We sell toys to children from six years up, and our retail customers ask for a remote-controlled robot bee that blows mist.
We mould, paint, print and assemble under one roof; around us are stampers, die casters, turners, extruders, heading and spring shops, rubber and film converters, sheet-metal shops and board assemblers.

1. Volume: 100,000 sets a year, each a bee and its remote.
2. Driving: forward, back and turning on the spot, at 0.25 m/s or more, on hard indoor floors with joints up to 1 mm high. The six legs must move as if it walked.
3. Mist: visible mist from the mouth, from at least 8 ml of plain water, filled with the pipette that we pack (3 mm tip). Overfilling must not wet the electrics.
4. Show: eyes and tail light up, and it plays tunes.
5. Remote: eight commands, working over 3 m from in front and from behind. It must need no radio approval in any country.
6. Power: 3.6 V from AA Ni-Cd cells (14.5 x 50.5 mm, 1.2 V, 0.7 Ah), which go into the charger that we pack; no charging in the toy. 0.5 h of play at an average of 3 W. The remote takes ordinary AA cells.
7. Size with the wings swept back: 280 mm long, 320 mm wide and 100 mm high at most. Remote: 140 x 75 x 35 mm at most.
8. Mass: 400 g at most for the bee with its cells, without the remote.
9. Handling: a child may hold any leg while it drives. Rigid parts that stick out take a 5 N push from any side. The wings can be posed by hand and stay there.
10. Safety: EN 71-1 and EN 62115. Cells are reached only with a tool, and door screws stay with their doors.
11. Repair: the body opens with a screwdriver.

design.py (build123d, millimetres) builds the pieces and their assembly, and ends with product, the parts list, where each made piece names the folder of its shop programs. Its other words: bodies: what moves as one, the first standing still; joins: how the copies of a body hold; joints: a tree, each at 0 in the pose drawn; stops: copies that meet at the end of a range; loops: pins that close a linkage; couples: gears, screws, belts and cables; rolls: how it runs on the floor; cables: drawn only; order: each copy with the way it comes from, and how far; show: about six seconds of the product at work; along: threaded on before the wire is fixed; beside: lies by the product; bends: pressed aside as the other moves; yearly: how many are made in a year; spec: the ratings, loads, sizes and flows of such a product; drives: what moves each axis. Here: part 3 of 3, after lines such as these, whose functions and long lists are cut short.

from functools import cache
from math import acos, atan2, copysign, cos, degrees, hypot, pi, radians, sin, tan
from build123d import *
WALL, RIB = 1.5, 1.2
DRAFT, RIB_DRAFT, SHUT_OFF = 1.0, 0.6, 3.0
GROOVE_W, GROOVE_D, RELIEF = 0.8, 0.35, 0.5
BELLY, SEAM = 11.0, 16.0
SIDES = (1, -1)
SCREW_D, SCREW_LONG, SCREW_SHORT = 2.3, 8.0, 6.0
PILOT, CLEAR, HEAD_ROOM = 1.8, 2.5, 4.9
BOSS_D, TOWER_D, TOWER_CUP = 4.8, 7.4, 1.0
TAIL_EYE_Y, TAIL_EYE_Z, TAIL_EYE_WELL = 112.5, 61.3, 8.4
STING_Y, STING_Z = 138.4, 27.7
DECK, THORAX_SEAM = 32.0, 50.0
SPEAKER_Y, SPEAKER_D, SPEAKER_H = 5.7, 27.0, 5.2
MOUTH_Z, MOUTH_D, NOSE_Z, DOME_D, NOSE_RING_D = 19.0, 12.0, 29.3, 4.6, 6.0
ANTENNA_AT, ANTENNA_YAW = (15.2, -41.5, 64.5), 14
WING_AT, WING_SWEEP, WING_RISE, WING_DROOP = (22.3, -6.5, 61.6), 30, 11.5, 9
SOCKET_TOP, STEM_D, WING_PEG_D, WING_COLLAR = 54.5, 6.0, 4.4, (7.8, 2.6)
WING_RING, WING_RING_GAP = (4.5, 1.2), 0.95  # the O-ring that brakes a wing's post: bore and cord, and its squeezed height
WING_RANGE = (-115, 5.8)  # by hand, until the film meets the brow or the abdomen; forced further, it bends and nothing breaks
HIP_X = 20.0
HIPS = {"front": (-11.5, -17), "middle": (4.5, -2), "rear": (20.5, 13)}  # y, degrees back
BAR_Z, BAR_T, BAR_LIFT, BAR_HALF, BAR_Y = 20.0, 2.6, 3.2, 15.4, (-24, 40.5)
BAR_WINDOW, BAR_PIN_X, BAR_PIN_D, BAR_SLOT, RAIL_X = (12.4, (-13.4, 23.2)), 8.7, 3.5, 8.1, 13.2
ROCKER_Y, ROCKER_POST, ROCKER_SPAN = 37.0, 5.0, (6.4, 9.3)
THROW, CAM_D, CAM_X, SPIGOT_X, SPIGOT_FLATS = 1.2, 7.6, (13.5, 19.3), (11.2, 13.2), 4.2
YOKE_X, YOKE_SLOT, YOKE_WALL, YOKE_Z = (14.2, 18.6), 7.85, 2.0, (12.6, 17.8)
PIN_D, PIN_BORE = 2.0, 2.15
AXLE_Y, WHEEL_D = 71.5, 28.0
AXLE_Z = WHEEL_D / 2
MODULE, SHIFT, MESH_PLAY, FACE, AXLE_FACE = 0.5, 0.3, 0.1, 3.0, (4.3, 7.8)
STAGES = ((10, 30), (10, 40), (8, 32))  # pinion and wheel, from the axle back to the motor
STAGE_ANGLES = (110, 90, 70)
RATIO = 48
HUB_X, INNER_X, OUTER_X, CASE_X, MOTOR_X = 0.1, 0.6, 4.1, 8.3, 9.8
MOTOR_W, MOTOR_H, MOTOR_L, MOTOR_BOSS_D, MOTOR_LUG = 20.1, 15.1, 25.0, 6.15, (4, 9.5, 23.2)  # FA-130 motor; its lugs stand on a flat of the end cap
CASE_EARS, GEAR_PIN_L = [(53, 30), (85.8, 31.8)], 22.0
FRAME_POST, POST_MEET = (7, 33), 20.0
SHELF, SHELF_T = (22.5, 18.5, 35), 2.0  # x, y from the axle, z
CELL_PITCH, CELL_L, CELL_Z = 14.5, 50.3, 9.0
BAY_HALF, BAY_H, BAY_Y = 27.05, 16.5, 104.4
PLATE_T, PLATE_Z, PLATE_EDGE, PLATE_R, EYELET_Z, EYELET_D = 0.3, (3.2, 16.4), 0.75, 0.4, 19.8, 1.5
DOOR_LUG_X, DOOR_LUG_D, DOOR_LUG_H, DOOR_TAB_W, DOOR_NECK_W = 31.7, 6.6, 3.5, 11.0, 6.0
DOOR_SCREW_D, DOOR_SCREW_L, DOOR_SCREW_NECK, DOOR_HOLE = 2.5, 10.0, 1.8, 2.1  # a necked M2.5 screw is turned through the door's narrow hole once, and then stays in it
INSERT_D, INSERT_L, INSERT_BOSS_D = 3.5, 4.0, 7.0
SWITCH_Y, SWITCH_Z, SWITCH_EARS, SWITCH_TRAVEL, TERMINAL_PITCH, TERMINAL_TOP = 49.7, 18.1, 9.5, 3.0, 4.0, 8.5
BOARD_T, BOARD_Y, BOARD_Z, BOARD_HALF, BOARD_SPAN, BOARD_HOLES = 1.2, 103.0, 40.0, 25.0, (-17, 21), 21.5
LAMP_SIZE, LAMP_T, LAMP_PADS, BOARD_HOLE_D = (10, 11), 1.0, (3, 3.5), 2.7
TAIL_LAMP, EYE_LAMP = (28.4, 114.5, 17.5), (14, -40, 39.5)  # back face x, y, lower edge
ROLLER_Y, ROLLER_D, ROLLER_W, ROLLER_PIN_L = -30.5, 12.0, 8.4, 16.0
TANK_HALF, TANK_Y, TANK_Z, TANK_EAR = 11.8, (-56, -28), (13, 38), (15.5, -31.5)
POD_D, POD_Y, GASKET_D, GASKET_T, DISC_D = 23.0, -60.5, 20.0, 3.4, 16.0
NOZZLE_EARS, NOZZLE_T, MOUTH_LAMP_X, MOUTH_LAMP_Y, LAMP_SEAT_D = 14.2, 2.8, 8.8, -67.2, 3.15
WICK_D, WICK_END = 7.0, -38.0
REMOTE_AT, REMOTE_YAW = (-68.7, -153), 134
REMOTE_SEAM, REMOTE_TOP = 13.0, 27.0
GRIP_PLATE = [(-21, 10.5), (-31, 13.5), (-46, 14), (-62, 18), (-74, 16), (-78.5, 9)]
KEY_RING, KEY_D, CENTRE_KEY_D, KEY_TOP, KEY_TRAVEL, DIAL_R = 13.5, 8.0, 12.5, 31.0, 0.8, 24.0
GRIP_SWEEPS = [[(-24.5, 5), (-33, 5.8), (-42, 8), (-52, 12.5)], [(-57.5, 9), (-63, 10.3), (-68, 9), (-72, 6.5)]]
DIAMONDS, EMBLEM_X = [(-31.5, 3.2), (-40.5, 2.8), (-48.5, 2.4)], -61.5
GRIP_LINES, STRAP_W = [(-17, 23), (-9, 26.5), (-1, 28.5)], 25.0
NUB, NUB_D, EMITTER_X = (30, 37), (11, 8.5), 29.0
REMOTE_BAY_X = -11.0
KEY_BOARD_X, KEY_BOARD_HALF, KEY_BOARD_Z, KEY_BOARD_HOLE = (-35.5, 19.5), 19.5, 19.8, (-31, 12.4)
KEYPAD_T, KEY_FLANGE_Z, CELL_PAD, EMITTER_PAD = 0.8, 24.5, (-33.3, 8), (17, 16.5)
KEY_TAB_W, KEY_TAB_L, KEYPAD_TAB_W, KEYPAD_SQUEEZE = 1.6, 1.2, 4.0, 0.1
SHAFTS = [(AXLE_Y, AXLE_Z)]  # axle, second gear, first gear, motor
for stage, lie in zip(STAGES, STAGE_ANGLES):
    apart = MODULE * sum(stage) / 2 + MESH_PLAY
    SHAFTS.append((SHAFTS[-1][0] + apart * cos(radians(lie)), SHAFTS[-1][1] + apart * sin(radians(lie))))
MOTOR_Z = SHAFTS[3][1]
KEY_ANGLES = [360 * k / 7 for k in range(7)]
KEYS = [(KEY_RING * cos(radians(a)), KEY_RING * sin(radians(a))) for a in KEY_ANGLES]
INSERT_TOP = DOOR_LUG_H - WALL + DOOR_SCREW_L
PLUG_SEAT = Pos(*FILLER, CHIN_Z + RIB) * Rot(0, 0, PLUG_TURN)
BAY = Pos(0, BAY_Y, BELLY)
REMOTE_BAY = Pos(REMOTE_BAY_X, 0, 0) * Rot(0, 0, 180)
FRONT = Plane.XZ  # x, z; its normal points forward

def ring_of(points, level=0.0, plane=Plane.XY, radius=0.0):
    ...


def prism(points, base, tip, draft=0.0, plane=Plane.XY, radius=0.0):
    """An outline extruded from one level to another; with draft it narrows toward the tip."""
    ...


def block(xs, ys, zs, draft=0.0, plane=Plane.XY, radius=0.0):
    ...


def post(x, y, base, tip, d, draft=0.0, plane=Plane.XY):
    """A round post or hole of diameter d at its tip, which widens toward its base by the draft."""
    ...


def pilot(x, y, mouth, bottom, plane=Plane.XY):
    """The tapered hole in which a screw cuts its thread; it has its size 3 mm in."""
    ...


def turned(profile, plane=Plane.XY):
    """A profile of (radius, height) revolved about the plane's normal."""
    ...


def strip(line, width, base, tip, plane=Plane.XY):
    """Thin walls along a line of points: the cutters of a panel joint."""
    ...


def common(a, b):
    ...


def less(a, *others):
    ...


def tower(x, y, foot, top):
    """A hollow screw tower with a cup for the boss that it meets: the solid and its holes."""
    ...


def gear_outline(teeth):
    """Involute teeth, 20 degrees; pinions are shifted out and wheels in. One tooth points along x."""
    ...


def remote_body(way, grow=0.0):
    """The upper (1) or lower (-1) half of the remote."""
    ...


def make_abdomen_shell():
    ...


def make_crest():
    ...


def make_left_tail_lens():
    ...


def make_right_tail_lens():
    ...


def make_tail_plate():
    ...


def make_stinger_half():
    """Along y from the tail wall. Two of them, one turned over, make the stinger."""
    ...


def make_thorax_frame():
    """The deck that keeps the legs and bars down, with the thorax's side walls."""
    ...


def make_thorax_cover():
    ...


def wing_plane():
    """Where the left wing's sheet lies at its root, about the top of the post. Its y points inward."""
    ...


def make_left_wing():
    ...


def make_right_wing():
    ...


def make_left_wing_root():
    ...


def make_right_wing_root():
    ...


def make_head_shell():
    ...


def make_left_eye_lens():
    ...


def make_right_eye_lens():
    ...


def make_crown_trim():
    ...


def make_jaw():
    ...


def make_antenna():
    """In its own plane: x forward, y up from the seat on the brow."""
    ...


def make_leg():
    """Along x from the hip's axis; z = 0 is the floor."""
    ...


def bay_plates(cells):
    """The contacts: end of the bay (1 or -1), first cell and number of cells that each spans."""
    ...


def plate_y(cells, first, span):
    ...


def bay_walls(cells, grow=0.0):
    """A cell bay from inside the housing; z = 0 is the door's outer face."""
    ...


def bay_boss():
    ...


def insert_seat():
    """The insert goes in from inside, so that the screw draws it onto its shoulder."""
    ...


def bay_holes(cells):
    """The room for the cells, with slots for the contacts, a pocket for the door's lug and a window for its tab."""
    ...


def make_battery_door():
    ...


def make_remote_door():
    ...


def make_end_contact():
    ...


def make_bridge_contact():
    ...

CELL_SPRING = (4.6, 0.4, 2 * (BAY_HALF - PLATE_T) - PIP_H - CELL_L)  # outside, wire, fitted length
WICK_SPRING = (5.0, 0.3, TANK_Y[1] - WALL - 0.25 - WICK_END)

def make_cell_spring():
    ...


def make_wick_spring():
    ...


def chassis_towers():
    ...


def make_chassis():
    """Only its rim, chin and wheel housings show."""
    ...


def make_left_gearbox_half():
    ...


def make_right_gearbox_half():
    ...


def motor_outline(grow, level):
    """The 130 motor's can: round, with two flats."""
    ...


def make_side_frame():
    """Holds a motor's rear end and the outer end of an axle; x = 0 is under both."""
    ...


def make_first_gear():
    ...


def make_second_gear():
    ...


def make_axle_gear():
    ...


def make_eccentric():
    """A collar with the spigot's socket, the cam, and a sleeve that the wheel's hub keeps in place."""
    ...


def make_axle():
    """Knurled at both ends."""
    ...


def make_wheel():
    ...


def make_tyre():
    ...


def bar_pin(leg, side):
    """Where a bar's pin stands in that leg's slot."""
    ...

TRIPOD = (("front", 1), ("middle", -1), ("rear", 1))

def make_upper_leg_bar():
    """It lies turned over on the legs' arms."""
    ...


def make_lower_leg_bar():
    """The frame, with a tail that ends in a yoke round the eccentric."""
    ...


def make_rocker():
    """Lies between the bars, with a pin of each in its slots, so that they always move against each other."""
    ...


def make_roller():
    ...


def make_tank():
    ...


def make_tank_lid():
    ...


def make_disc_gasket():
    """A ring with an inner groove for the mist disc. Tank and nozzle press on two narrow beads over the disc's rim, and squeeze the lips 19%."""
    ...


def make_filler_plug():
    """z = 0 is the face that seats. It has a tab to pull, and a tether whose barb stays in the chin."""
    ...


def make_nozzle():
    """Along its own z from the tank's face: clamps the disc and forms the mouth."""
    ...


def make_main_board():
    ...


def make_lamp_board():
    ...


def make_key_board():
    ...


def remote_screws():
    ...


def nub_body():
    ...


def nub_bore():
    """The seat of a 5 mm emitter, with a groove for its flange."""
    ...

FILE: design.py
def remote_half(way):
    """The outside that both halves share: grip lines, the strap round the tail and the emitter's nub."""
    side = block((-100, 50), (-40, 40), (REMOTE_SEAM, REMOTE_SEAM + way * 20))
    lines = Compound([block((x - GROOVE_W / 2, x + GROOVE_W / 2), (s * y, s * 40), (REMOTE_SEAM - way, REMOTE_SEAM + way * 16)) for x, y in GRIP_LINES for s in SIDES])
    with BuildPart() as half:
        add(remote_body(way))
        add(common(block((-100, -80.2), (-STRAP_W / 2, STRAP_W / 2), (REMOTE_SEAM, REMOTE_SEAM + way * 12.8), DRAFT), remote_body(way, 0.8)))
        add(less(lines, remote_body(way, -GROOVE_D)), mode=Mode.SUBTRACT)
        add(common(nub_body(), side))
    return half.part, block((EMITTER_X - 1.5, 40), (-4.5, 4.5), (REMOTE_SEAM + way * 15, REMOTE_SEAM - way), RIB_DRAFT)


def make_remote_top():
    outside, seat = remote_half(1)
    face = REMOTE_TOP + 0.7
    with BuildPart() as top:
        add(outside)
        with BuildSketch(Plane.XY.offset(REMOTE_TOP - 1)):
            Circle(DIAL_R)
            with BuildLine():
                edge = Spline(*GRIP_PLATE)
                other = Spline(*((x, -y) for x, y in GRIP_PLATE))
                Line(edge @ 0, other @ 0)
                Line(edge @ 1, other @ 1)
            make_face()
        extrude(amount=face - REMOTE_TOP + 1)
        with BuildSketch(Plane.XY.offset(face)):
            Circle(DIAL_R - 1.6)
            Circle(DIAL_R - 1.6 - GROOVE_W, mode=Mode.SUBTRACT)
        extrude(amount=-GROOVE_D, mode=Mode.SUBTRACT)
        add([s for side in SIDES for line in GRIP_SWEEPS for s in strip([(u, side * v) for u, v in line], GROOVE_W, face - GROOVE_D, face + 1)], mode=Mode.SUBTRACT)
        # Three diamonds, the ringed stud and two bars
        for x, size in DIAMONDS:
            loft([Face(ring_of([(x + s, 0), (x, 0.8 * s), (x - s, 0), (x, -0.8 * s)], z)) for s, z in ((size, face), (0.4, face + 0.8))], ruled=True)
        add(Pos(EMBLEM_X, 0, face) * turned([(0, 0), (7, 0), (6.7, 0.6), (5.2, 0.6), (4.9, 0.1), (4, 0.1), (2.4, 0.8), (0, 1)]))
        add([prism([(x - 2.2, 5), (x - 0.8, 5), (x + 2.2, -5), (x + 0.8, -5)], face, face + RELIEF) for x in (EMBLEM_X - 11.5, EMBLEM_X - 14.5)])
        # Hollow, with bosses and the ring that holds the keypad
        x, y = KEY_BOARD_HOLE
        board_top = KEY_BOARD_Z + BOARD_T
        bosses = [post(u, v, REMOTE_TOP, REMOTE_SEAM, BOSS_D, RIB_DRAFT) for u, v in remote_screws()] + [post(x, s * y, REMOTE_TOP, board_top, BOSS_D, RIB_DRAFT) for s in SIDES]
        step = board_top + KEYPAD_T - KEYPAD_SQUEEZE
        ring = turned([(18.5, REMOTE_TOP), (20.7, REMOTE_TOP), (20.6, board_top), (KEY_BOARD_HALF + 0.1, board_top), (KEY_BOARD_HALF + 0.1, step), (18.6, step)])
        # A notch clocks the keypad; a slot for each outer key's tab and two pegs for the centre key's keep them from turning
        way, reach = KEY_TAB_W / 2 + 0.15, KEY_RING + KEY_D / 2 + 0.8 + KEY_TAB_L + 0.15
        slots = [Rot(0, 0, a) * block((17, reach), (-way - 0.05, way + 0.05), (board_top - 1, REMOTE_TOP - WALL), RIB_DRAFT) for a in KEY_ANGLES]
        notch = block((-23, -19), (-KEYPAD_TAB_W / 2 - 0.1, KEYPAD_TAB_W / 2 + 0.1), (board_top - 1, board_top + KEYPAD_T))
        pegs = [post(-CENTRE_KEY_D / 2 - 1.7, s * (way + 0.65), REMOTE_TOP, KEY_FLANGE_Z - KEY_TRAVEL - 0.2, 1.3, RIB_DRAFT) for s in SIDES]
        add(less(remote_body(1, -WALL), *bosses, *pegs, less(ring, notch, *slots), seat), mode=Mode.SUBTRACT)
        holes = [pilot(u, v, REMOTE_SEAM, REMOTE_TOP - 2) for u, v in remote_screws()] + [pilot(x, s * y, board_top, KEY_BOARD_Z + SCREW_SHORT + 0.6) for s in SIDES]
        holes += [post(u, v, REMOTE_TOP - WALL - 0.01, 30, d + 0.4) for (u, v), d in [((0, 0), CENTRE_KEY_D), *((k, KEY_D) for k in KEYS)]]
        add(holes + [nub_bore()], mode=Mode.SUBTRACT)
    return top.part


def make_remote_bottom():
    outside, seat = remote_half(-1)
    with BuildPart() as bottom:
        add(outside)
        towers = [tower(x, y, 0, REMOTE_SEAM) for x, y in remote_screws()]
        add(less(remote_body(-1, -WALL), *(solid for solid, _ in towers), *(REMOTE_BAY * s for s in bay_walls(2)), seat), mode=Mode.SUBTRACT)
        # Cell bay, towers with cups that stand above the seam, and ribs under the keys
        add([REMOTE_BAY * s for s in bay_walls(2)[:1] + [bay_boss()]] + [post(x, y, REMOTE_SEAM - 1, REMOTE_SEAM + TOWER_CUP, TOWER_D - 0.02) for x, y in remote_screws()])
        add([block((x - 0.6, x + 0.6), (-14, 14), (BAY_H + RIB, KEY_BOARD_Z)) for x in (-12, 0, 12)])
        add([hole for _, holes in towers for hole in holes] + [nub_bore()], mode=Mode.SUBTRACT)
        add([REMOTE_BAY * s for s in bay_holes(2) + [insert_seat()]], mode=Mode.SUBTRACT)
    return bottom.part


def make_key(d):
    """z = 0 is the underside of its flange."""
    r, top = d / 2, KEY_TOP - KEY_FLANGE_Z
    with BuildPart() as key:
        with BuildSketch(FRONT) as section:
            Polygon((0, 0), (1.1, 0), (1.2, top - WALL), (r - 1.4, top - WALL), (r - 1.3, 0), (r + 0.8, 0), (r + 0.8, 1), (r, 1), (r - 0.08, top), (0, top), align=None)
            fillet(section.vertices().group_by(Axis.Y)[-1].sort_by(Axis.X)[-1], 1.1)
        revolve(axis=Axis.Z)
        add(block((r, r + 0.8 + KEY_TAB_L), (-KEY_TAB_W / 2, KEY_TAB_W / 2), (-0.4, 1)))
    return key.part


def make_button():
    return make_key(KEY_D)


def make_centre_button():
    return make_key(CENTRE_KEY_D)


def make_keypad():
    """Silicone mat with eight domes; a carbon-printed pill under each closes the key."""
    top = KEY_FLANGE_Z - KEY_BOARD_Z - BOARD_T + 0.1
    dome = turned([(0, 0), (4.3, 0), (4.3, KEYPAD_T), (2.6, 2.6), (2.4, top), (0, top)])
    under = turned([(0, KEY_TRAVEL), (1.6, KEY_TRAVEL), (1.7, 2.3), (2.05, 2.3), (3.6, 0.65), (3.6, -1), (0, -1)])
    with BuildPart() as keypad:
        Cylinder(KEY_BOARD_HALF, KEYPAD_T, align=(Align.CENTER, Align.CENTER, Align.MIN))
        add(block((-KEY_BOARD_HALF - 3, 1 - KEY_BOARD_HALF), (-KEYPAD_TAB_W / 2, KEYPAD_TAB_W / 2), (0, KEYPAD_T)))
        with Locations((0, 0), *KEYS):
            add(dome)
            add(under, mode=Mode.SUBTRACT)
    return keypad.part


# ---------------------------------------------------------------- bought parts

def make_revolved(profile):
    with BuildPart() as part:
        with BuildSketch(FRONT):
            Polygon(*profile, align=None)
        revolve(axis=Axis.Z)
    return part.part


def make_wing_ring():
    bore, cord = WING_RING
    return Torus((bore + cord) / 2, cord / 2)


def screw_of(shank, washer=0.0):
    """A pan head with a cross recess on that shank."""
    head = [(washer / 2, 0), (washer / 2, 0.5), (2.2, 0.5)] if washer else [(2.2, 0)]
    with BuildPart() as screw:
        add(make_revolved([*shank, *head, (2.2, 1.1), (1.45, 1.9), (0, 1.9)]))
        with Locations((0, 0, 1.9)):
            Box(2.2, 0.5, 1.8, mode=Mode.SUBTRACT)
            Box(0.5, 2.2, 1.8, mode=Mode.SUBTRACT)
    return screw.part


def make_screw(length, washer=0.0):
    return screw_of([(0, -length), (0.25, -length), (SCREW_D / 2, 1.84 - length), (SCREW_D / 2, 0)], washer)


def make_door_screw():
    r, neck, tip = DOOR_SCREW_D / 2, DOOR_SCREW_NECK / 2, -DOOR_SCREW_L
    return screw_of([(0, tip), (neck, tip), (r, tip + r - neck), (r, tip + INSERT_L), (neck, tip + INSERT_L), (neck, 0)])


def make_insert():
    return make_revolved([(DOOR_SCREW_D / 2, 0), (DOOR_SCREW_D / 2, -INSERT_L), (INSERT_D / 2, -INSERT_L), (INSERT_D / 2, 0)])


def make_pin(length):
    r = PIN_D / 2
    return make_revolved([(0, 0), (r - 0.2, 0), (r, 0.2), (r, length - 0.2), (r - 0.2, length), (0, length)])


def make_motor():
    """z = 0 is the front face; the shaft points to -z."""
    with BuildPart() as motor:
        extrude(Face(motor_outline(0, 0)), amount=MOTOR_L, dir=(0, 0, 1))
        x, top, z = MOTOR_LUG
        add([post(0, 0, MOTOR_L, MOTOR_L + 2.3, 10), post(0, 0, 0, -1.7, MOTOR_BOSS_D), *(block((side * x - 0.2, side * x + 0.2), (MOTOR_H / 2, top), (z - 0.8, z + 0.8)) for side in SIDES)])
        add(post(0, 0, -2, MOTOR_L, 2.1), mode=Mode.SUBTRACT)
    return motor.part


def make_motor_shaft():
    with BuildPart() as shaft:
        add(post(0, 0, -9.5, MOTOR_L - 0.1, 2))
        extrude(Pos(0, 0, OUTER_X - 0.2 - MOTOR_X) * gear_outline(STAGES[2][0]), amount=FACE + 1, dir=(0, 0, 1))
    return shaft.part


def make_cell():
    """AA, IEC R6."""
    return make_revolved([(0, 0), (6.75, 0), (7.15, 0.5), (7.15, 48.6), (6.75, 49.1), (2.55, 49.1), (2.55, CELL_L), (0, CELL_L)])


def make_led(d):
    body = 3.66 if d == 3 else 6.1
    with BuildPart() as led:
        add([post(0, 0, 0, 1, d + 0.8), post(0, 0, 1, body, d), block((-1.5, 1.5), (-0.25, 0.25), (-4, 0))])
        with Locations((0, 0, body)):
            Sphere(d / 2)
    return led.part


def make_receiver():
    """Infrared receiver: z = 0 is the face under its dome."""
    with BuildPart() as receiver:
        add([block((-3, 3), (-3.2, 3.2), (-2.6, 0)), post(0, 0, 0, 3.4, DOME_D), block((-2.8, 2.8), (3.2, 5.5), (-1.9, -1.5))])
        with Locations((0, 0, 3.4)):
            Sphere(DOME_D / 2)
    return receiver.part


def make_speaker():
    return make_revolved([(0, 0.8), (SPEAKER_D / 2 - 1.5, 0.8), (SPEAKER_D / 2 - 1.5, 0), (SPEAKER_D / 2, 0), (SPEAKER_D / 2, 2.2), (7, 3), (7, SPEAKER_H), (0, SPEAKER_H)])


def make_switch():
    """Slide switch; z = 0 is its flange, the knob points down."""
    with BuildPart() as switch:
        add([block((-11.5, 11.5), (-3.6, 3.6), (0, 0.4)), block((-6.8, 6.8), (-3.6, 3.6), (0.4, 6)), *(block((x - 0.4, x + 0.4), (-0.9, 0.9), (6, TERMINAL_TOP)) for x in (-TERMINAL_PITCH, 0, TERMINAL_PITCH))])
        add([block((-1.5 - SWITCH_TRAVEL / 2, 1.5 + SWITCH_TRAVEL / 2), (-1.55, 1.55), (-1, 1)), block((-2.6 - SWITCH_TRAVEL / 2, 2.6 + SWITCH_TRAVEL / 2), (-2.05, 2.05), (0.95, 3.05)),
             *(post(side * SWITCH_EARS, 0, -1, 1, CLEAR) for side in SIDES)], mode=Mode.SUBTRACT)
    return switch.part


def make_switch_slider():
    with BuildPart() as slider:
        add([block((-1.5, 1.5), (-1.5, 1.5), (BELLY - 1 - SWITCH_Z, 1)), block((-2.5, 2.5), (-2, 2), (1, 3))])
    return slider.part


PLUG_SERIES = {"XH": (2.5, 2.45, (-3.4, 2.35), 9.8), "PH": (2.0, 1.95, (-2.8, 1.7), 8.0), "ZH": (1.5, 1.5, (-2.2, 1.3), 5.6), "PicoBlade": (1.25, 1.5, (-1.15, 2.05), 5.7)}  # pitch, end wall, depth, height


def make_plug(series, poles):
    """An upright socket with its keyed plug; x = 0 is amid its poles."""
    pitch, end, (front, rear), height = PLUG_SERIES[series]
    half = (poles - 1) * pitch / 2 + end
    with BuildPart() as plug:
        add([block((-half, half), (front, rear), (0, 0.75 * height)), block((0.1 - half, half - 0.1), (front + 0.4, rear - 0.4), (0.75 * height, height))])
    return plug.part


# ---------------------------------------------------------------- where the pieces stand

def on_shaft(side, shaft, angle=0.0):
    """The place of a piece on a shaft (y, z) of that side; its x points at that angle from the tail toward the top."""
    return Plane((0, *shaft), (0, cos(radians(angle)), sin(radians(angle))), (side, 0, 0)).location


def facing(at, way, x_dir=None):
    return Plane(origin=at, x_dir=x_dir, z_dir=way).location


def gear_angles():
    """The eccentric stands upright, with both bars in mid stroke. Each pinion has a gap where its wheel has a tooth."""
    angles = [90]
    for (pinion, wheel), lie in zip(STAGES, STAGE_ANGLES):
        angles.append(lie + 180 + 180 / pinion + (lie - angles[-1]) * wheel / pinion)
    return angles


def cell_places(bay, cells):
    """Each cell from its minus end, and the spring that presses on that end."""
    first = 1 if cells == 3 else -1
    rows = [(first * (-1) ** k, plate_y(cells, k, 1)) for k in range(cells)]
    at = lambda end, y, x: bay * facing((end * x, y, CELL_Z), (-end, 0, 0))
    return [at(end, y, BAY_HALF - PLATE_T - CELL_SPRING[2]) for end, y in rows], [at(end, y, BAY_HALF - PLATE_T) for end, y in rows]


def plate_places(bay, cells, wanted):
    return [bay * facing((end * BAY_HALF, plate_y(cells, first, span), 0), (-end, 0, 0), (0, -end, 0)) for end, first, span in bay_plates(cells) if span == wanted]


REMOTE_PLACE = Pos(*REMOTE_AT) * Rot(0, 0, REMOTE_YAW)
BAYS = ((BAY, 3), (REMOTE_PLACE * REMOTE_BAY, 2))
WING_PLACES = [Pos(*WING_AT) * wing_plane().location,
               Plane((-WING_AT[0], *WING_AT[1:]), *((-v.X, v.Y, v.Z) for v in (wing_plane().x_dir, wing_plane().z_dir))).location]
UP, DOWN, AHEAD = (0, 0, 1), (0, 0, -1), (0, -1, 0)
DISC_Y = POD_Y + GASKET_T / 2 - 0.25
# The main board's sockets: series, poles, x, y. Only the two receivers' plugs are alike
SOCKETS = {"supply": ("XH", 2, 17.5, -12.5), "motor": ("PH", 4, 7.5, -12.5), "speaker": ("PH", 2, -2, -12.5), "mist": ("PicoBlade", 2, -10, -14),
           "head": ("PH", 5, -14, 17.3), "front receiver": ("ZH", 3, -3.3, 17.3), "rear receiver": ("ZH", 3, 4.2, 17.3), "tail": ("PH", 3, 12.8, 17.3)}


def plugged(name):
    series, poles, x, y = SOCKETS[name]
    return Pos(x, BOARD_Y + y, BOARD_Z + BOARD_T) * make_plug(series, poles)


if __name__ == "__main__":
    leg, antenna, stinger, frame, door_screw, insert = make_leg(), make_antenna(), make_stinger_half(), make_side_frame(), make_door_screw(), make_insert()
    axle, axle_gear, second, first = make_axle(), make_axle_gear(), make_second_gear(), make_first_gear()
    wheel, tyre, motor, shaft, gear_pin, lamp, led, receiver = make_wheel(), make_tyre(), make_motor(), make_motor_shaft(), make_pin(GEAR_PIN_L), make_lamp_board(), make_led(3), make_receiver()
    cell, cell_spring, end_contact, bridge, button = make_cell(), make_cell_spring(), make_end_contact(), make_bridge_contact(), make_button()
    long_screw, short_screw, wing_screw = make_screw(SCREW_LONG), make_screw(SCREW_SHORT), make_screw(SCREW_LONG, 6.5)
    geared = lambda side, k: on_shaft(side, SHAFTS[k], gear_angles()[k])
    assembly = Compound(children=[
        Location() * make_chassis(),  # Chassis-1
        Location() * make_abdomen_shell(),  # Abdomen shell-1
        Location() * make_crest(),  # Crest-1
        Location() * make_left_tail_lens(),  # Left tail lens-1
        Location() * make_right_tail_lens(),  # Right tail lens-1
        Location() * make_tail_plate(),  # Tail plate-1
        *[Pos(0, STING_Y, STING_Z) * Rot(0, turn, 0) * stinger for turn in (0, 180)],  # Stinger half
        Location() * make_thorax_frame(),  # Thorax frame-1
        Location() * make_thorax_cover(),  # Thorax cover-1
        Pos(*WING_AT) * make_left_wing_root(),  # Left wing root-1
        Pos(-WING_AT[0], *WING_AT[1:]) * make_right_wing_root(),  # Right wing root-1
        WING_PLACES[0] * make_left_wing(),  # Left wing-1
        WING_PLACES[1] * make_right_wing(),  # Right wing-1
        Location() * make_head_shell(),  # Head shell-1
        Location() * make_crown_trim(),  # Crown trim-1
        Location() * make_jaw(),  # Jaw-1
        Location() * make_left_eye_lens(),  # Left eye lens-1
        Location() * make_right_eye_lens(),  # Right eye lens-1
        *[Pos(s * ANTENNA_AT[0], *ANTENNA_AT[1:]) * Rot(0, 0, s * ANTENNA_YAW - 90) * Rot(90, 0, 0) * antenna for s in SIDES],  # Antenna
        *[Pos(s * HIP_X, y) * Rot(0, 0, 90 - s * (90 - back)) * leg for s in SIDES for y, back in HIPS.values()],  # Leg
        Pos(0, 0, BAR_Z) * make_lower_leg_bar(),  # Lower leg bar-1
        Pos(0, 0, BAR_Z) * Rot(0, 180, 0) * make_upper_leg_bar(),  # Upper leg bar-1
        Pos(0, ROCKER_Y, BAR_Z) * make_rocker(),  # Rocker-1
        on_shaft(1, (0, 0)) * make_left_gearbox_half(),  # Left gearbox half-1
        on_shaft(-1, (0, 0)) * make_right_gearbox_half(),  # Right gearbox half-1
        *[on_shaft(s, (AXLE_Y, 0), 90 - 90 * s) * frame for s in SIDES],  # Side frame
        *[Pos(s * MOTOR_X) * on_shaft(s, SHAFTS[3], 90 - 90 * s) * motor for s in SIDES],  # Motor
        *[Pos(s * MOTOR_X) * geared(s, 3) * shaft for s in SIDES],  # Motor shaft
        *[geared(s, 2) * first for s in SIDES],  # First gear
        *[geared(s, 1) * second for s in SIDES],  # Second gear
        *[Pos(-GEAR_PIN_L / 2) * on_shaft(1, SHAFTS[k]) * gear_pin for k in (2, 1)],  # Gear pin
        *[geared(s, 0) * axle_gear for s in SIDES],  # Axle gear
        *[geared(s, 0) * axle for s in SIDES],  # Axle
        geared(1, 0) * make_eccentric(),  # Eccentric-1
        *[geared(s, 0) * wheel for s in SIDES],  # Wheel
        *[geared(s, 0) * tyre for s in SIDES],  # Tyre
        on_shaft(1, (ROLLER_Y, ROLLER_D / 2)) * make_roller(),  # Roller-1
        Pos(-ROLLER_PIN_L / 2) * on_shaft(1, (ROLLER_Y, ROLLER_D / 2)) * make_pin(ROLLER_PIN_L),  # Roller pin-1
        Location() * make_tank(),  # Tank-1
        Location() * make_tank_lid(),  # Tank lid-1
        PLUG_SEAT * make_filler_plug(),  # Filler plug-1
        facing((0, DISC_Y, MOUTH_Z), AHEAD) * make_disc_gasket(),  # Disc gasket-1
        facing((0, DISC_Y + 0.4, MOUTH_Z), AHEAD) * post(0, 0, 0, 0.8, DISC_D),  # Mist disc-1
        facing((0, WICK_END, MOUTH_Z), AHEAD) * post(0, 0, 0, WICK_END - DISC_Y - 0.4, WICK_D),  # Wick-1
        facing((0, WICK_END + WICK_SPRING[2], MOUTH_Z), AHEAD) * make_wick_spring(),  # Wick spring-1
        facing((0, POD_Y, MOUTH_Z), AHEAD, (1, 0, 0)) * make_nozzle(),  # Nozzle-1
        facing((MOUTH_LAMP_X, MOUTH_LAMP_Y, MOUTH_Z), (-1, 0, 0), UP) * led,  # Red mouth lamp-1
        facing((-MOUTH_LAMP_X, MOUTH_LAMP_Y, MOUTH_Z), (1, 0, 0), UP) * led,  # Blue mouth lamp-1
        facing((0, -69.2, NOSE_Z), AHEAD, (1, 0, 0)) * receiver,  # Receiver-1
        facing((0, TAIL_EYE_Y, TAIL_EYE_Z), UP, (-1, 0, 0)) * receiver,  # Receiver-2
        *[facing((s * x, y, z + LAMP_SIZE[1] / 2), (s, 0, 0), (0, s, 0)) * lamp for x, y, z in (EYE_LAMP, TAIL_LAMP) for s in SIDES],  # Lamp board
        Pos(0, BOARD_Y, BOARD_Z) * make_main_board(),  # Main board-1
        plugged("supply"),  # Supply plug-1
        plugged("motor"),  # Motor plug-1
        plugged("speaker"),  # Speaker plug-1
        plugged("mist"),  # Mist plug-1
        plugged("head"),  # Head plug-1
        *[plugged(f"{end} receiver") for end in ("front", "rear")],  # Receiver plug
        plugged("tail"),  # Tail plug-1
        facing((0, SPEAKER_Y, DECK + WALL + SPEAKER_H), DOWN) * make_speaker(),  # Speaker-1
        Pos(0, SWITCH_Y, SWITCH_Z) * make_switch(),  # Switch-1
        Pos(SWITCH_TRAVEL / 2, SWITCH_Y, SWITCH_Z) * make_switch_slider(),  # Switch slider-1
        BAY * make_battery_door(),  # Battery door-1
        *[place * cell for place in cell_places(*BAYS[0])[0]],  # Cell
        *[place * cell for place in cell_places(*BAYS[1])[0]],  # Remote cell
        *[place * cell_spring for bay in BAYS for place in cell_places(*bay)[1]],  # Cell spring
        *[place * end_contact for bay in BAYS for place in plate_places(*bay, 1)],  # End contact
        *[place * bridge for bay in BAYS for place in plate_places(*bay, 2)],  # Bridge contact
        REMOTE_PLACE * make_remote_top(),  # Remote top-1
        REMOTE_PLACE * make_remote_bottom(),  # Remote bottom-1
        BAYS[1][0] * make_remote_door(),  # Remote door-1
        REMOTE_PLACE * Pos(0, 0, KEY_BOARD_Z) * make_key_board(),  # Key board-1
        REMOTE_PLACE * Pos(0, 0, KEY_BOARD_Z + BOARD_T) * make_keypad(),  # Keypad-1
        *[REMOTE_PLACE * Rot(0, 0, a) * Pos(KEY_RING, 0, KEY_FLANGE_Z) * button for a in KEY_ANGLES],  # Button
        REMOTE_PLACE * Pos(0, 0, KEY_FLANGE_Z) * Rot(0, 0, 180) * make_centre_button(),  # Centre button-1
        REMOTE_PLACE * facing((EMITTER_X, 0, REMOTE_SEAM), (1, 0, 0), (0, 1, 0)) * make_led(5),  # Emitter-1
        *[facing((x, y, top - WALL), DOWN) * long_screw for x, y, _, top in chassis_towers()],  # Body screw
        *[Pos(s * SHELF[0], AXLE_Y + way * SHELF[1], SHELF[2] + SHELF_T) * long_screw for s in SIDES for way in SIDES],  # Drive screw
        *[facing((WALL, y, z), (1, 0, 0)) * long_screw for y, z in CASE_EARS],  # Gearbox screw
        *[facing((s * (POST_MEET + WALL), AXLE_Y + way * FRAME_POST[0], FRAME_POST[1]), (s, 0, 0)) * long_screw for s in SIDES for way in SIDES],  # Frame screw
        *[Pos(s * TANK_EAR[0], TANK_EAR[1], TANK_Z[0] + WALL) * long_screw for s in SIDES],  # Tank screw
        *[facing((s * NOZZLE_EARS, POD_Y - NOZZLE_T, MOUTH_Z), AHEAD) * long_screw for s in SIDES],  # Nozzle screw
        *[Pos(s * BOARD_HOLES, BOARD_Y, BOARD_Z + BOARD_T) * long_screw for s in SIDES],  # Board screw
        *[REMOTE_PLACE * facing((x, y, REMOTE_SEAM - WALL), DOWN) * long_screw for x, y in remote_screws()],  # Remote screw
        *[Pos(s * SWITCH_EARS, SWITCH_Y, SWITCH_Z + 0.4) * short_screw for s in SIDES],  # Switch screw
        *[bay * facing((DOOR_LUG_X, 0, DOOR_LUG_H - WALL), DOWN) * door_screw for bay, _ in BAYS],  # Door screw
        *[bay * Pos(DOOR_LUG_X, 0, INSERT_TOP) * insert for bay, _ in BAYS],  # Door insert
        *[REMOTE_PLACE * facing((KEY_BOARD_HOLE[0], s * KEY_BOARD_HOLE[1], KEY_BOARD_Z), DOWN) * short_screw for s in SIDES],  # Key board screw
        *[Pos(s * WING_AT[0], WING_AT[1], THORAX_SEAM - WING_RING_GAP / 2) * make_wing_ring() for s in SIDES],  # Wing ring
        *[facing((s * WING_AT[0], WING_AT[1], THORAX_SEAM - WING_RING_GAP), DOWN) * wing_screw for s in SIDES],  # Wing screw
    ])

# ---------------------------------------------------------------- product

BLACK, GOLD, AMBER, WHITE = "#161616 plastic", "#d9a514 paint", "#ff4a00 clear", "#f0eee6 plastic"
POM = "acetal (POM)"


def made(material, finish, *names, **more):
    return {name: {"folder": name.lower().replace(" ", "_"), "material": material, "finish": finish, **more} for name in names}


def bought(kind, *names, **more):
    return {name: {"bought": kind, **more} for name in names}


def copies(name, *numbers):
    return [f"{name}-{n}" for n in numbers]


def span(name, first, last):
    return copies(name, *range(first, last + 1))


PIECES = {
    **made("ABS", BLACK, "Chassis", "Abdomen shell", "Thorax frame", "Head shell", "Antenna", "Leg", "Nozzle", "Battery door", "Remote top", "Remote bottom", "Remote door"),
    **made("PA6", BLACK, "Left gearbox half", "Right gearbox half", "Side frame"),
    **made(POM, BLACK, "Wheel"),
    **made("ABS", BLACK, "Left wing root", "Right wing root", set=True),
    **made("ABS", GOLD, "Crest", "Tail plate", "Stinger half", "Thorax cover", "Crown trim", "Jaw"),
    **made("ABS", WHITE, "Tank", "Tank lid", "Button", "Centre button"),
    **made("PC", AMBER, "Left eye lens", "Right eye lens", "Left tail lens", "Right tail lens"),
    **made("PET", "clear", "Left wing", "Right wing", flexible=True),
    **made(POM, WHITE, "First gear", "Second gear", "Axle gear", "Eccentric", "Lower leg bar", "Upper leg bar", "Rocker", "Roller"),
    **made("TPE", "black rubber", "Tyre"),
    **made("silicone", "#dcdcd8 rubber", "Disc gasket", "Filler plug", "Keypad"),
    **made("cold-heading steel C10C", "nickel steel", "Axle"),
    **made("stainless steel 304", "stainless steel", "Wick spring"),
    **made("spring steel", "nickel steel", "Cell spring"),
    **made("steel DC01", "nickel steel", "End contact", "Bridge contact"),
    **made("FR4", "green plastic", "Main board", "Lamp board", "Key board"),
    **bought("130 brushed DC motor 3.6 V 0.5 A 9600 rpm, with 8-tooth pinion and 100 nF suppressor", "Motor", finish="zinc steel", material="steel", grams=15.8),
    **bought("130 brushed DC motor 3.6 V 0.5 A 9600 rpm, with 8-tooth pinion and 100 nF suppressor", "Motor shaft", finish="brass", material="steel", grams=1.2),
    **bought(f"ISO2338 2x{GEAR_PIN_L:g}", "Gear pin"),
    **bought(f"ISO2338 2x{ROLLER_PIN_L:g}", "Roller pin"),
    **bought("piezo mesh mist disc 16 mm, 110 kHz 1 W", "Mist disc", finish="stainless steel", material="stainless steel 316", grams=0.8),
    **bought("cotton wick 7 mm", "Wick", finish="white felt", material="felt", grams=0.3),
    **bought("LED 3", "Red mouth lamp", finish="red clear"),
    **bought("LED 3", "Blue mouth lamp", finish="blue clear"),
    **bought("LED 5", "Emitter", finish="#302838 plastic"),
    **bought("infrared receiver 38 kHz, 2.7 to 5.5 V", "Receiver", finish="#404048 plastic", material="epoxy", grams=0.4),
    **bought("JST XH 2-pole socket with plug, 3 A", "Supply plug", finish=WHITE, material="PA6", grams=0.4),
    **bought("JST PH 4-pole socket with plug, 2 A", "Motor plug", finish=WHITE, material="PA6", grams=0.4),
    **bought("JST PH 2-pole socket with plug, 2 A", "Speaker plug", finish=WHITE, material="PA6", grams=0.2),
    **bought("Molex PicoBlade 2-pole socket with plug, 1 A", "Mist plug", finish=WHITE, material="PA6", grams=0.1),
    **bought("JST PH 5-pole socket with plug, 2 A", "Head plug", finish=WHITE, material="PA6", grams=0.5),
    **bought("JST ZH 3-pole socket with plug, 1 A", "Receiver plug", finish=WHITE, material="PA6", grams=0.15),
    **bought("JST PH 3-pole socket with plug, 2 A", "Tail plug", finish=WHITE, material="PA6", grams=0.3),
    **bought("speaker 27 mm, 8 ohm 0.25 W", "Speaker", finish="zinc steel", material="steel", grams=5),
    **bought("slide switch, 19 mm fixing centres, 6 V 3 A", "Switch", finish="zinc steel", material="steel", grams=1.5),
    **bought("slide switch, 19 mm fixing centres, 6 V 3 A", "Switch slider", finish=BLACK, material="PA6", grams=0.1),
    **bought("AA Ni-Cd cell 1.2 V 0.7 Ah", "Cell", finish="#e0d020 plastic", material="steel", grams=20),
    **bought("CELL AA", "Remote cell", grams=23),

    **bought(f"ORING {WING_RING[0]:g}x{WING_RING[1]:g}", "Wing ring"),
    **bought("TAPPING 2.3x8", "Body screw", "Drive screw", "Gearbox screw", "Frame screw", "Tank screw", "Nozzle screw", "Board screw", "Remote screw"),
    **bought(f"INSERT M{DOOR_SCREW_D:g}x{INSERT_L:g}", "Door insert"),
    **bought(f"captive necked pan-head screw M{DOOR_SCREW_D:g}x{DOOR_SCREW_L:g}", "Door screw", finish="zinc steel", material="steel", grams=0.4,
             threads=[{"male": True, "d": DOOR_SCREW_D, "pitch": 0.45, "from": [0, 0, INSERT_L - DOOR_SCREW_L], "to": [0, 0, -DOOR_SCREW_L]}]),
    **bought("TAPPING 2.3x6", "Switch screw", "Key board screw"),
    **bought("washer-head tapping screw 2.3x8", "Wing screw", finish="zinc steel", material="steel", grams=0.4,
             threads=[{"male": True, "d": SCREW_D, "pitch": -1, "from": [0, 0, 0], "to": [0, 0, -SCREW_LONG]}]),
}

WAYS = {1: "left", -1: "right"}
NUMBER = {1: 1, -1: 2}
LEG_NAMES = {(leg, side): f"{WAYS[side]} {leg} leg" for side in SIDES for leg in HIPS}
LEG_COPIES = {key: f"Leg-{k + 1}" for k, key in enumerate(LEG_NAMES)}
KEY_COPIES = span("Button", 1, 7) + ["Centre button-1"]
ACROSS = [1, 0, 0]


def in_remote(*point):
    return tuple((REMOTE_PLACE * Pos(*point)).position)


def remote_way(*way):
    return tuple((Rot(0, 0, REMOTE_YAW) * Pos(*way)).position)


def hinge(name, at, axis=ACROSS, on="frame", **more):
    return {"name": name, "type": "hinge", "on": on, "moves": name, "at": list(at), "axis": axis, **more}


def put(*names, way=UP, travel=40, **more):
    return {"put": list(names), "from": list(way), "travel": travel, **more}


def group(name, first, *steps):
    return {"group": name, "steps": [{"put": [first]}, *steps]}


bodies = {"frame": ["Chassis-1"], "roller": ["Roller-1"], "switch": ["Switch slider-1"]}
joints = [hinge("roller", (0, ROLLER_Y, ROLLER_D / 2)),
          {"name": "switch", "type": "slide", "on": "frame", "moves": "switch", "at": [0, SWITCH_Y, SWITCH_Z], "axis": ACROSS, "range": [-SWITCH_TRAVEL, 0], "holds_by": ["Switch slider-1", "Switch-1"]}]
stops = [{"joint": "switch", "at": at, "between": ["Switch slider-1", "Switch-1"]} for at in (-SWITCH_TRAVEL, 0)]
loops, couples, drives, joins = [], [], [], []
for side, name in WAYS.items():
    n, Name = NUMBER[side], name.title()
    bodies |= {f"{name} wheel": [f"{piece}-{n}" for piece in ("Axle", "Axle gear", "Wheel", "Tyre")] + ["Eccentric-1"] * (side > 0),
               f"{name} second gear": [f"Second gear-{n}"], f"{name} first gear": [f"First gear-{n}"], f"{name} rotor": [f"Motor shaft-{n}"],
               f"{name} wing": [f"{Name} wing root-1", f"{Name} wing-1", f"Wing ring-{n}", f"Wing screw-{n}"]}
    train = [f"{name} {part}" for part in ("wheel", "second gear", "first gear", "rotor")]
    wheels = [f"{piece}-{n}" for piece in ("Axle gear", "Second gear", "First gear", "Motor shaft")]
    joints += [hinge(part, (side * CASE_X, *shaft)) for part, shaft in zip(train, SHAFTS)]
    couples += [{"follows": train[k + 1], "drive": train[k], "ratio": -wheel_teeth / pinion, "between": [wheels[k + 1], wheels[k]]} for k, (pinion, wheel_teeth) in enumerate(STAGES)]
    # A typical 130 motor gives 0.7 mN m at 0.5 A, and 2.4 mN m at the 1.15 A that the cells, its bridge and its fuse let it stall at; three moulded stages pass 73%
    # It turns at 9,200 rpm on the 0.3 A that the bee takes to roll
    drives.append({"joint": train[0], "by": [f"Motor-{n}", f"Motor shaft-{n}"], "rated": 0.025, "peak": 0.08, "speed": 9200 / RATIO * 6, "brake": False})
    joints.append(hinge(f"{name} wing", (side * WING_AT[0], WING_AT[1], SOCKET_TOP), [0, 0, side], range=list(WING_RANGE), holds_by=[f"Wing ring-{n}", "Thorax cover-1"]))
    stops += [{"joint": f"{name} wing", "at": at, "between": [f"{Name} wing-1", met]} for at, met in zip(WING_RANGE, ("Crown trim-1", "Abdomen shell-1"))]
    joins += [[f"Axle-{n}", f"Axle gear-{n}", "press"], [f"Axle-{n}", f"Wheel-{n}", "press"], [f"Tyre-{n}", f"Wheel-{n}", "press"],
              [f"{Name} wing root-1", f"{Name} wing-1", "stake"], [f"Antenna-{n}", "Head shell-1", "snap"], [f"{Name} eye lens-1", "Head shell-1", "glue"],
              [f"{Name} tail lens-1", "Abdomen shell-1", "glue"], [f"Lamp board-{n}", "Tank lid-1", "glue"], [f"Lamp board-{n + 2}", "Chassis-1", "glue"]]
# The left axle alone works all six legs, so the two tripods keep their phase however the bee is steered
bodies["rocker"] = ["Rocker-1"]
joints.append(hinge("rocker", (0, ROCKER_Y, BAR_Z), [0, 0, 1]))
loops.append({"between": ["lower bar", "left wheel"], "type": "slot", "at": [sum(YOKE_X) / 2, AXLE_Y, AXLE_Z + THROW], "axis": ACROSS, "along": [0, 0, 1]})
for side, bar_name in ((1, "lower bar"), (-1, "upper bar")):
    bodies[bar_name] = [bar_name.capitalize().replace("bar", "leg bar-1")]
    joints.append({"name": bar_name, "type": "slide", "on": "frame", "moves": bar_name, "at": [0, 0, BAR_Z - side * (BAR_LIFT + BAR_T / 2)], "axis": [0, 1, 0], "range": [-THROW - 0.1, THROW + 0.1]})
    loops.append({"between": ["rocker", bar_name], "type": "slot", "at": [side * BAR_PIN_X, ROCKER_Y, BAR_Z], "axis": [0, 0, 1], "along": ACROSS})
    for leg_name, flip in TRIPOD:
        key, (y, back) = (leg_name, side * flip), HIPS[leg_name]
        bodies[LEG_NAMES[key]] = [LEG_COPIES[key]]
        joints.append(hinge(LEG_NAMES[key], (key[1] * HIP_X, y, BAR_Z), [0, 0, key[1]]))
        loops.append({"between": [LEG_NAMES[key], bar_name], "type": "slot", "at": [*bar_pin(*key), BAR_Z], "axis": [0, 0, 1], "along": [key[1] * cos(radians(back)), sin(radians(back)), 0]})
for k, (copy, (x, y)) in enumerate(zip(KEY_COPIES, [*KEYS, (0, 0)])):
    bodies[f"key {k + 1}"] = [copy]
    joints.append({"name": f"key {k + 1}", "type": "slide", "on": "frame", "moves": f"key {k + 1}", "at": list(in_remote(x, y, REMOTE_TOP)), "axis": [0, 0, 1], "range": [-KEY_TRAVEL, 0], "holds_by": [copy, "Keypad-1"]})
    stops.append({"joint": f"key {k + 1}", "at": 0, "between": [copy, "Remote top-1"]})

SPRUNG = {"Bridge contact-1": "Cell spring-1", "Bridge contact-2": "Cell spring-2", "End contact-2": "Cell spring-3", "Bridge contact-3": "Cell spring-4", "End contact-4": "Cell spring-5"}
PLUGS = [*(f"{name} plug-1" for name in ("Supply", "Motor", "Speaker", "Mist", "Head", "Tail")), *span("Receiver plug", 1, 2)]
joins += [[a, b, "glue"] for a, b in (("Crest-1", "Abdomen shell-1"), ("Crown trim-1", "Head shell-1"), ("Tail plate-1", "Abdomen shell-1"), ("Stinger half-1", "Stinger half-2"),
                                     ("Speaker-1", "Thorax frame-1"), ("Receiver-1", "Head shell-1"), ("Receiver-2", "Abdomen shell-1"), ("Red mouth lamp-1", "Nozzle-1"), ("Blue mouth lamp-1", "Nozzle-1"))]
joins += [[plate, "Chassis-1", "glue"] for plate in (*span("End contact", 1, 2), *span("Bridge contact", 1, 2))]
joins += [[plate, "Remote bottom-1", "glue"] for plate in (*span("End contact", 3, 4), "Bridge contact-3")]
joins += [["Door insert-1", "Chassis-1", "press"], ["Door insert-2", "Remote bottom-1", "press"], ["Roller pin-1", "Chassis-1", "snap"], ["Filler plug-1", "Chassis-1", "snap"]]
joins += [["Tank lid-1", "Tank-1", "weld"], ["Filler plug-1", "Tank-1", "press"], *([spring, plate, "solder"] for plate, spring in SPRUNG.items()), *([plug_copy, "Main board-1", "solder"] for plug_copy in PLUGS)]

LEFT, RIGHT = (1, 0, 0), (-1, 0, 0)
OUT = {1: LEFT, -1: RIGHT}


def drive_side(side):
    """Each half is built while it is open: the axle gear's back lies on an anvil while first the axle, then the wheel, is pressed to the floor of its bore."""
    n, name, way = NUMBER[side], WAYS[side], OUT[side]
    return [group(f"{name} axle", f"Axle gear-{n}", put(f"Axle-{n}", way=way)), group(f"{name} wheel", f"Wheel-{n}", put(f"Tyre-{n}", way=way)),
            group(f"{name} drive", f"{name.title()} gearbox half-1", put(f"@{name} axle", way=OUT[-side], travel=45), put(f"Motor-{n}", f"Motor shaft-{n}", way=way),
                  *[put("Eccentric-1", way=way)] * (side > 0), put(f"Side frame-{n}", way=way), put(*span("Frame screw", 2 * n - 1, 2 * n), way=way), put(f"@{name} wheel", way=way))]


def door_step(bay, name):
    """A door's tab goes in first, then it swings shut."""
    turn = Rot(*bay.orientation)
    return put(name, way=tuple((turn * Pos(1, 0, -0.55)).position.normalized()), travel=30,
               turn={"at": list((bay * Pos(-BAY_HALF - RIB - 0.3, 0, WALL)).position), "axis": list((turn * Pos(0, 1, 0)).position), "angle": 22})


SPRING_WAYS = [RIGHT, LEFT, RIGHT, remote_way(-1, 0, 0), remote_way(1, 0, 0)]
order = [
    *(group(f"contact {k + 1}", plate, put(spring, way=SPRING_WAYS[k], travel=10)) for k, (plate, spring) in enumerate(SPRUNG.items())),
    *drive_side(1), *drive_side(-1),
    group("drive", "@left drive", put("Gear pin-1", "Gear pin-2", way=RIGHT),
          *(put(name, way=RIGHT) for name in ("First gear-1", "Second gear-1", "Second gear-2", "First gear-2", "@right drive")), put(*span("Gearbox screw", 1, 2), way=LEFT)),
    group("roller", "Roller-1", put("Roller pin-1", way=LEFT)),
    group("disc", "Mist disc-1", put("Disc gasket-1", in_place="opened")),  # stretched over the disc's rim
    group("tank", "Tank-1", put("Wick spring-1"), put("Tank lid-1"), put("Wick-1", way=AHEAD), put("@disc", way=AHEAD), put("Nozzle-1", way=AHEAD), put(*span("Nozzle screw", 1, 2), way=AHEAD),
          put("Red mouth lamp-1", way=LEFT), put("Blue mouth lamp-1", way=RIGHT), put(*span("Lamp board", 1, 2))),
    group("board", "Main board-1", put(*PLUGS)),
    group("head", "Head shell-1", put("Crown trim-1"), put("Left eye lens-1", way=LEFT), put("Right eye lens-1", way=RIGHT), {"put": ["Receiver-1"], "path": [[0, 12, 0], [0, 0, -40]]}),
    group("stinger", "Stinger half-2", put("Stinger half-1")),
    group("abdomen", "Abdomen shell-1", put("Crest-1"), put("Receiver-2", way=DOWN, travel=70), put("Left tail lens-1", "Right tail lens-1", way=DOWN), put("@stinger", way=DOWN), put("Tail plate-1", way=DOWN)),
    *(group(f"{name} wing", f"{name.title()} wing root-1", put(f"{name.title()} wing-1", way=DOWN, travel=20)) for name in WAYS.values()),
    group("cover", "Thorax cover-1", put("@left wing"), put("@right wing"), put(*span("Wing ring", 1, 2), way=DOWN), put(*span("Wing screw", 1, 2), way=DOWN)),
    group("remote face", "Remote top-1", put(*KEY_COPIES, way=DOWN), put("Keypad-1", way=DOWN), put("Key board-1", way=DOWN), put(*span("Key board screw", 1, 2), way=DOWN)),
    {"put": ["Chassis-1"]}, put("Door insert-1"),
    put("End contact-1", way=DOWN), *(put(f"@contact {k}", way=DOWN) for k in (1, 2, 3)),
    put("Switch-1", "Switch slider-1"), put(*span("Switch screw", 1, 2)), put("@roller", way=DOWN), put("Jaw-1"),
    put("Lower leg bar-1"), put(*LEG_COPIES.values()), put("Rocker-1"), put("Upper leg bar-1"),
    put("@drive", travel=70), put(*span("Drive screw", 1, 4)),
    put("Thorax frame-1"), put("Speaker-1"), put("@tank", travel=50), put(*span("Tank screw", 1, 2)), put("Filler plug-1", way=DOWN),
    put("@board"), put(*span("Board screw", 1, 2)), put(*span("Lamp board", 3, 4)),
    put("@head", travel=70), put("@abdomen", travel=80), put("@cover", travel=60), put(*span("Body screw", 1, 8), way=DOWN), put(*span("Antenna", 1, 2)),
    *(put(cell_copy, way=DOWN) for cell_copy in span("Cell", 1, 3)), door_step(BAYS[0][0], "Battery door-1"), put("Door screw-1", way=DOWN),
    put("Remote bottom-1"), put("Door insert-2"), put("End contact-3", way=DOWN), *(put(f"@contact {k}", way=DOWN) for k in (4, 5)), put("Emitter-1"), put("@remote face"), put(*span("Remote screw", 1, 4), way=DOWN),
    *(put(cell_copy, way=DOWN) for cell_copy in span("Remote cell", 1, 2)), door_step(BAYS[1][0], "Remote door-1"), put("Door screw-2", way=DOWN),
]

POWER_D, SIGNAL_D, FINE_D = 1.0, 0.8, 0.6  # AWG 26, 28 and 32
LANE_Z = 58.5
RECEIVER_LEADS = ("red", "black", "yellow")  # plus, minus, signal


def lead(colour, corners, d=SIGNAL_D):
    """One wire along these corners, each rounded to four diameters."""
    points = [Vector(p) for p in corners]
    through = [(points[0], points[1] - points[0])]
    for k, (a, p, b) in enumerate(zip(points, points[1:], points[2:])):
        m, n = p - a, b - p
        back = min(4 * d * tan(radians(m.get_angle(n)) / 2), m.length * (0.49 if k else 0.95), n.length * (0.49 if k < len(points) - 3 else 0.95))
        if back > 0.05:
            through += [(p - m.normalized() * back, m), (p + n.normalized() * back, n)]
    through.append((points[-1], points[-1] - points[-2]))
    return {"d": d, "finish": f"{colour} plastic", "through": [["frame", list(p), list(way.normalized())] for p, way in through]}


def pole(socket, k, top):
    """A wire rises from pole k of a plug to that height."""
    series, poles, x, y = SOCKETS[socket]
    pitch, *_, height = PLUG_SERIES[series]
    return [(x + pitch * (k - (poles - 1) / 2), BOARD_Y + y, z) for z in (BOARD_Z + BOARD_T + height, top)]


def forward(x, end, rise=0.0):
    """A lane over the gearbox, down into the thorax and along it, above the deck."""
    return [(x, 80, LANE_Z + rise), (x, 56, LANE_Z + rise), (x, 36, 45 + rise), (x, end, 45 + rise)]


def lamp_pad(place, side, k, face=0.0):
    """Plus (0), red (1) or green (-1) of a lamp board, on its back or its face."""
    x, y, z = place
    return side * (x + face), y + side * k * LAMP_PADS[0], z + LAMP_SIZE[1] / 2 + LAMP_PADS[1]


def power_leads():
    eye, lug = BELLY + EYELET_Z, SWITCH_Z + TERMINAL_TOP
    out = [lead("red", [(-BAY_HALF, BAY_Y - CELL_PITCH, eye), (-29.3, 92.5, eye + 0.5), (-28.2, 97.5, 38), (-26, 96, 52), (-19, 82, 60.5), (-17, 58, 60.5), (-10, 48, 44), (-TERMINAL_PITCH, 47, 33), (-TERMINAL_PITCH, SWITCH_Y, lug)], POWER_D),
           lead("red", [*pole("supply", 1, LANE_Z + 2), (17.5, 58, LANE_Z + 2), (10, 48, 44), (0, 47, 33), (0, SWITCH_Y, lug)], POWER_D),
           lead("black", [*pole("supply", 0, 56), (21, 102, 56), (27, 112, 44), (29, BAY_Y + CELL_PITCH - 1.5, eye + 2.5), (BAY_HALF, BAY_Y + CELL_PITCH, eye)], POWER_D)]
    for k, colour in enumerate(("red", "black")):
        across, top, along = MOTOR_LUG
        y = AXLE_Y + (across, -across)[k]
        for side in SIDES:
            out.append(lead(colour, [*pole("motor", k + 1 + side, 56 + k), (side * 13, y + 6, 56 + k), (side * 26, y, 57.5), (side * (MOTOR_X + along), y, MOTOR_Z + top)], POWER_D))
        out.append(lead(colour, [*pole("speaker", k, LANE_Z), *forward(4.5 + k, 21), (4.5 + k, 17.3, DECK + WALL + SPEAKER_H)]))
        x = (k - 0.5) * 0.8
        out.append(lead(colour, [*pole("mist", k, LANE_Z), *forward(k - 5, -24), (x, -40, 42), (x, -61.4, 42), (x, -61.4, MOUTH_Z + 7), (x, DISC_Y - 0.4, MOUTH_Z + 5.8)], FINE_D))
    return out


def head_leads():
    """Plus and the eyes' colours loop on from lamp to lamp. The receiver has a lead of its own, which is plugged in once the head is on."""
    trunk = lambda socket, k, x: [*pole(socket, k, 53.5), (x, 108, 54.5), (x, 96, LANE_Z + 3), *forward(x, -24, 3)]
    nose = lambda k: [(2.5 * k - 2.5, -36, 51.5), (2.5 * k - 2.5, -55, 47), (2.5 * k - 2.5, -64, 41.5), (2.5 * k - 2.5, -67.5, NOSE_Z + 5.5)]
    mouth = lambda side, k: [(side * (12 + 2 * k), -58, 42), (side * (15 + 1.2 * k), -65.3, 29), (side * (15 + 1.2 * k), MOUTH_LAMP_Y, MOUTH_Z + 3.5 - 2.5 * k), (side * (MOUTH_LAMP_X + 4), MOUTH_LAMP_Y, MOUTH_Z + 1.3 - 2.5 * k)]
    out = []
    for n, k, colour in ((0, 0, "red"), (1, 1, "orange"), (2, -1, "green")):
        right, left = lamp_pad(EYE_LAMP, -1, k), lamp_pad(EYE_LAMP, 1, k)
        out.append(lead(colour, [*trunk("head", n, n - 13), (-7.5 + k, right[1] + 3, right[2] + 1), right]))
        out.append(lead(colour, [right, (-6, right[1], right[2] + 2 * k - 2), (6, left[1], left[2] + 2 * k - 2), left]))
    for side, n in zip(SIDES, (3, 4)):
        plus = lamp_pad(EYE_LAMP, side, 0)
        out.append(lead("red", [plus, (side * 8, plus[1] - 2, plus[2] - 3), *mouth(side, 0)]))
        out.append(lead("blue", [*trunk("head", n, n - 13), (side * 4, -44, 42), *mouth(side, 1)]))
    return out + [lead(colour, [*trunk("front receiver", k, k - 7), *nose(k)]) for k, colour in enumerate(RECEIVER_LEADS)]


def tail_leads():
    """The receiver's own lead lies in a loop of 100 mm over the board, so that it can be plugged in with the shell lifted 80 mm or laid on its side."""
    out = []
    for k, colour in enumerate(RECEIVER_LEADS):
        z, x = 51.5 + k, 2.5 * k - 2.5
        loop = [(18, 110, z), (15, 96, z), (-21, 96, z), (-21, 104, z), (x, TAIL_EYE_Y - 11.5, z + 2), (x, TAIL_EYE_Y - 5.3, TAIL_EYE_Z - 1.9)]
        out.append(lead(colour, [*pole("rear receiver", k, z), *loop]))
    down = lambda side, k: [(side * 29.6, lamp_pad(TAIL_LAMP, side, k)[1], 34), (side * 31.4, lamp_pad(TAIL_LAMP, side, k)[1], 28.5), lamp_pad(TAIL_LAMP, side, k, LAMP_T)]
    for n, k, colour in ((0, -1, "green"), (1, 0, "red"), (2, 1, "orange")):
        out.append(lead(colour, [*pole("tail", n, 53.5), (20, 115 + 1.5 * k, 53.5), (27, 114 + 1.5 * k, 45), *down(1, k)]))
        out.append(lead(colour, [*down(1, k)[::-1], (24, 114.5 + 1.5 * k, 36.5 + k), (-24, 114.5 - 1.5 * k, 36.5 + k), *down(-1, k)]))
    return out


def remote_leads():
    """The cells' leads loop into the grip, so that the halves can be laid open."""
    out, x, top = [], REMOTE_BAY_X - BAY_HALF, KEY_BOARD_Z + BOARD_T
    for side, colour in zip(SIDES, ("red", "black")):
        y = side * CELL_PITCH / 2
        loop = ((x, y, EYELET_Z), (x - 22, y + side * 2, EYELET_Z), (x - 22, side * 1.5, 21.5), (x - 6, side * 4, 24), (CELL_PAD[0] - 2.2, side * 7.3, 24), (CELL_PAD[0], side * CELL_PAD[1], top))
        out.append(lead(colour, [in_remote(*p) for p in loop]))
        out.append(lead(colour, [in_remote(*p) for p in ((EMITTER_PAD[0], side * EMITTER_PAD[1], KEY_BOARD_Z), (20, side * 14, 16), (21.5, side * 4, 13.5), (EMITTER_X - 3.8, side * 1.2, REMOTE_SEAM))]))
    return out


# Rails. Bee: three AA Ni-Cd cells, 3.6 V, through the 3 A belly switch in the plus lead, which cuts everything, to the 3 A supply plug and the board's 2 A resettable fuse.
#   It draws 1.7 A with everything at its rating, and 2 A for both motors as they start.
#   Wheel motors: a DRV8837 bridge (1.8 A) and a resettable fuse (holds 0.5 A, trips at 1 A) each, by the motor plug; a jammed motor draws 1.15 A and trips its own fuse. No brakes or encoders.
#   Mist disc: a MOSFET and a tapped step-up coil, coupled by a capacitor, by the mist plug; the controller reads its current, tunes it to the disc and cuts it off. Speaker: transistor, by the speaker plug.
# 5 V, 0.1 A, from a step-up converter that works down to 0.9 V, so that the motors' dips don't reach it: the controller, the bridges' logic, and each receiver through a filter and a plug of its own.
#   Eye and mouth lamps: the controller's pins, by the head plug. Red and green tail lamps: by the tail plug.
# Remote: two AA cells, 3 V, 0.1 A, to the key board and its fuse; a transistor pulses the emitter.
product = {
    "name": "Remote-controlled robot bee toy",
    "yearly": 100000,
    "pieces": PIECES,
    "bodies": bodies,
    "joins": joins,
    "joints": joints,
    "stops": stops,
    "loops": loops,
    "couples": couples,
    "drives": drives,
    "bends": [["Keypad-1", copy] for copy in KEY_COPIES],
    "rolls": {"along": list(AHEAD), "wheels": [["left wheel", "Tyre-1"], ["right wheel", "Tyre-2"], ["roller", "Roller-1"]]},
    "beside": ["Remote bottom-1"],
    "cables": power_leads() + head_leads() + tail_leads() + remote_leads(),
    "order": order,
    "show": [{"move": {"switch": -SWITCH_TRAVEL}, "seconds": 0.3}, {"light": True, "seconds": 0.4}, {"move": {"roll": 260}, "seconds": 2.2, "steady": True},
             {"move": {"left wing": -25, "right wing": -25}, "seconds": 0.7}, {"move": {"roll": 0}, "seconds": 2.2, "steady": True}, {"move": {"left wing": 0, "right wing": 0}, "seconds": 0.6}],
    "spec": {"grams": 400, "volts": 3.6, "watts": 3, "run_hours": 0.5, "use": "toy, indoor"},
}
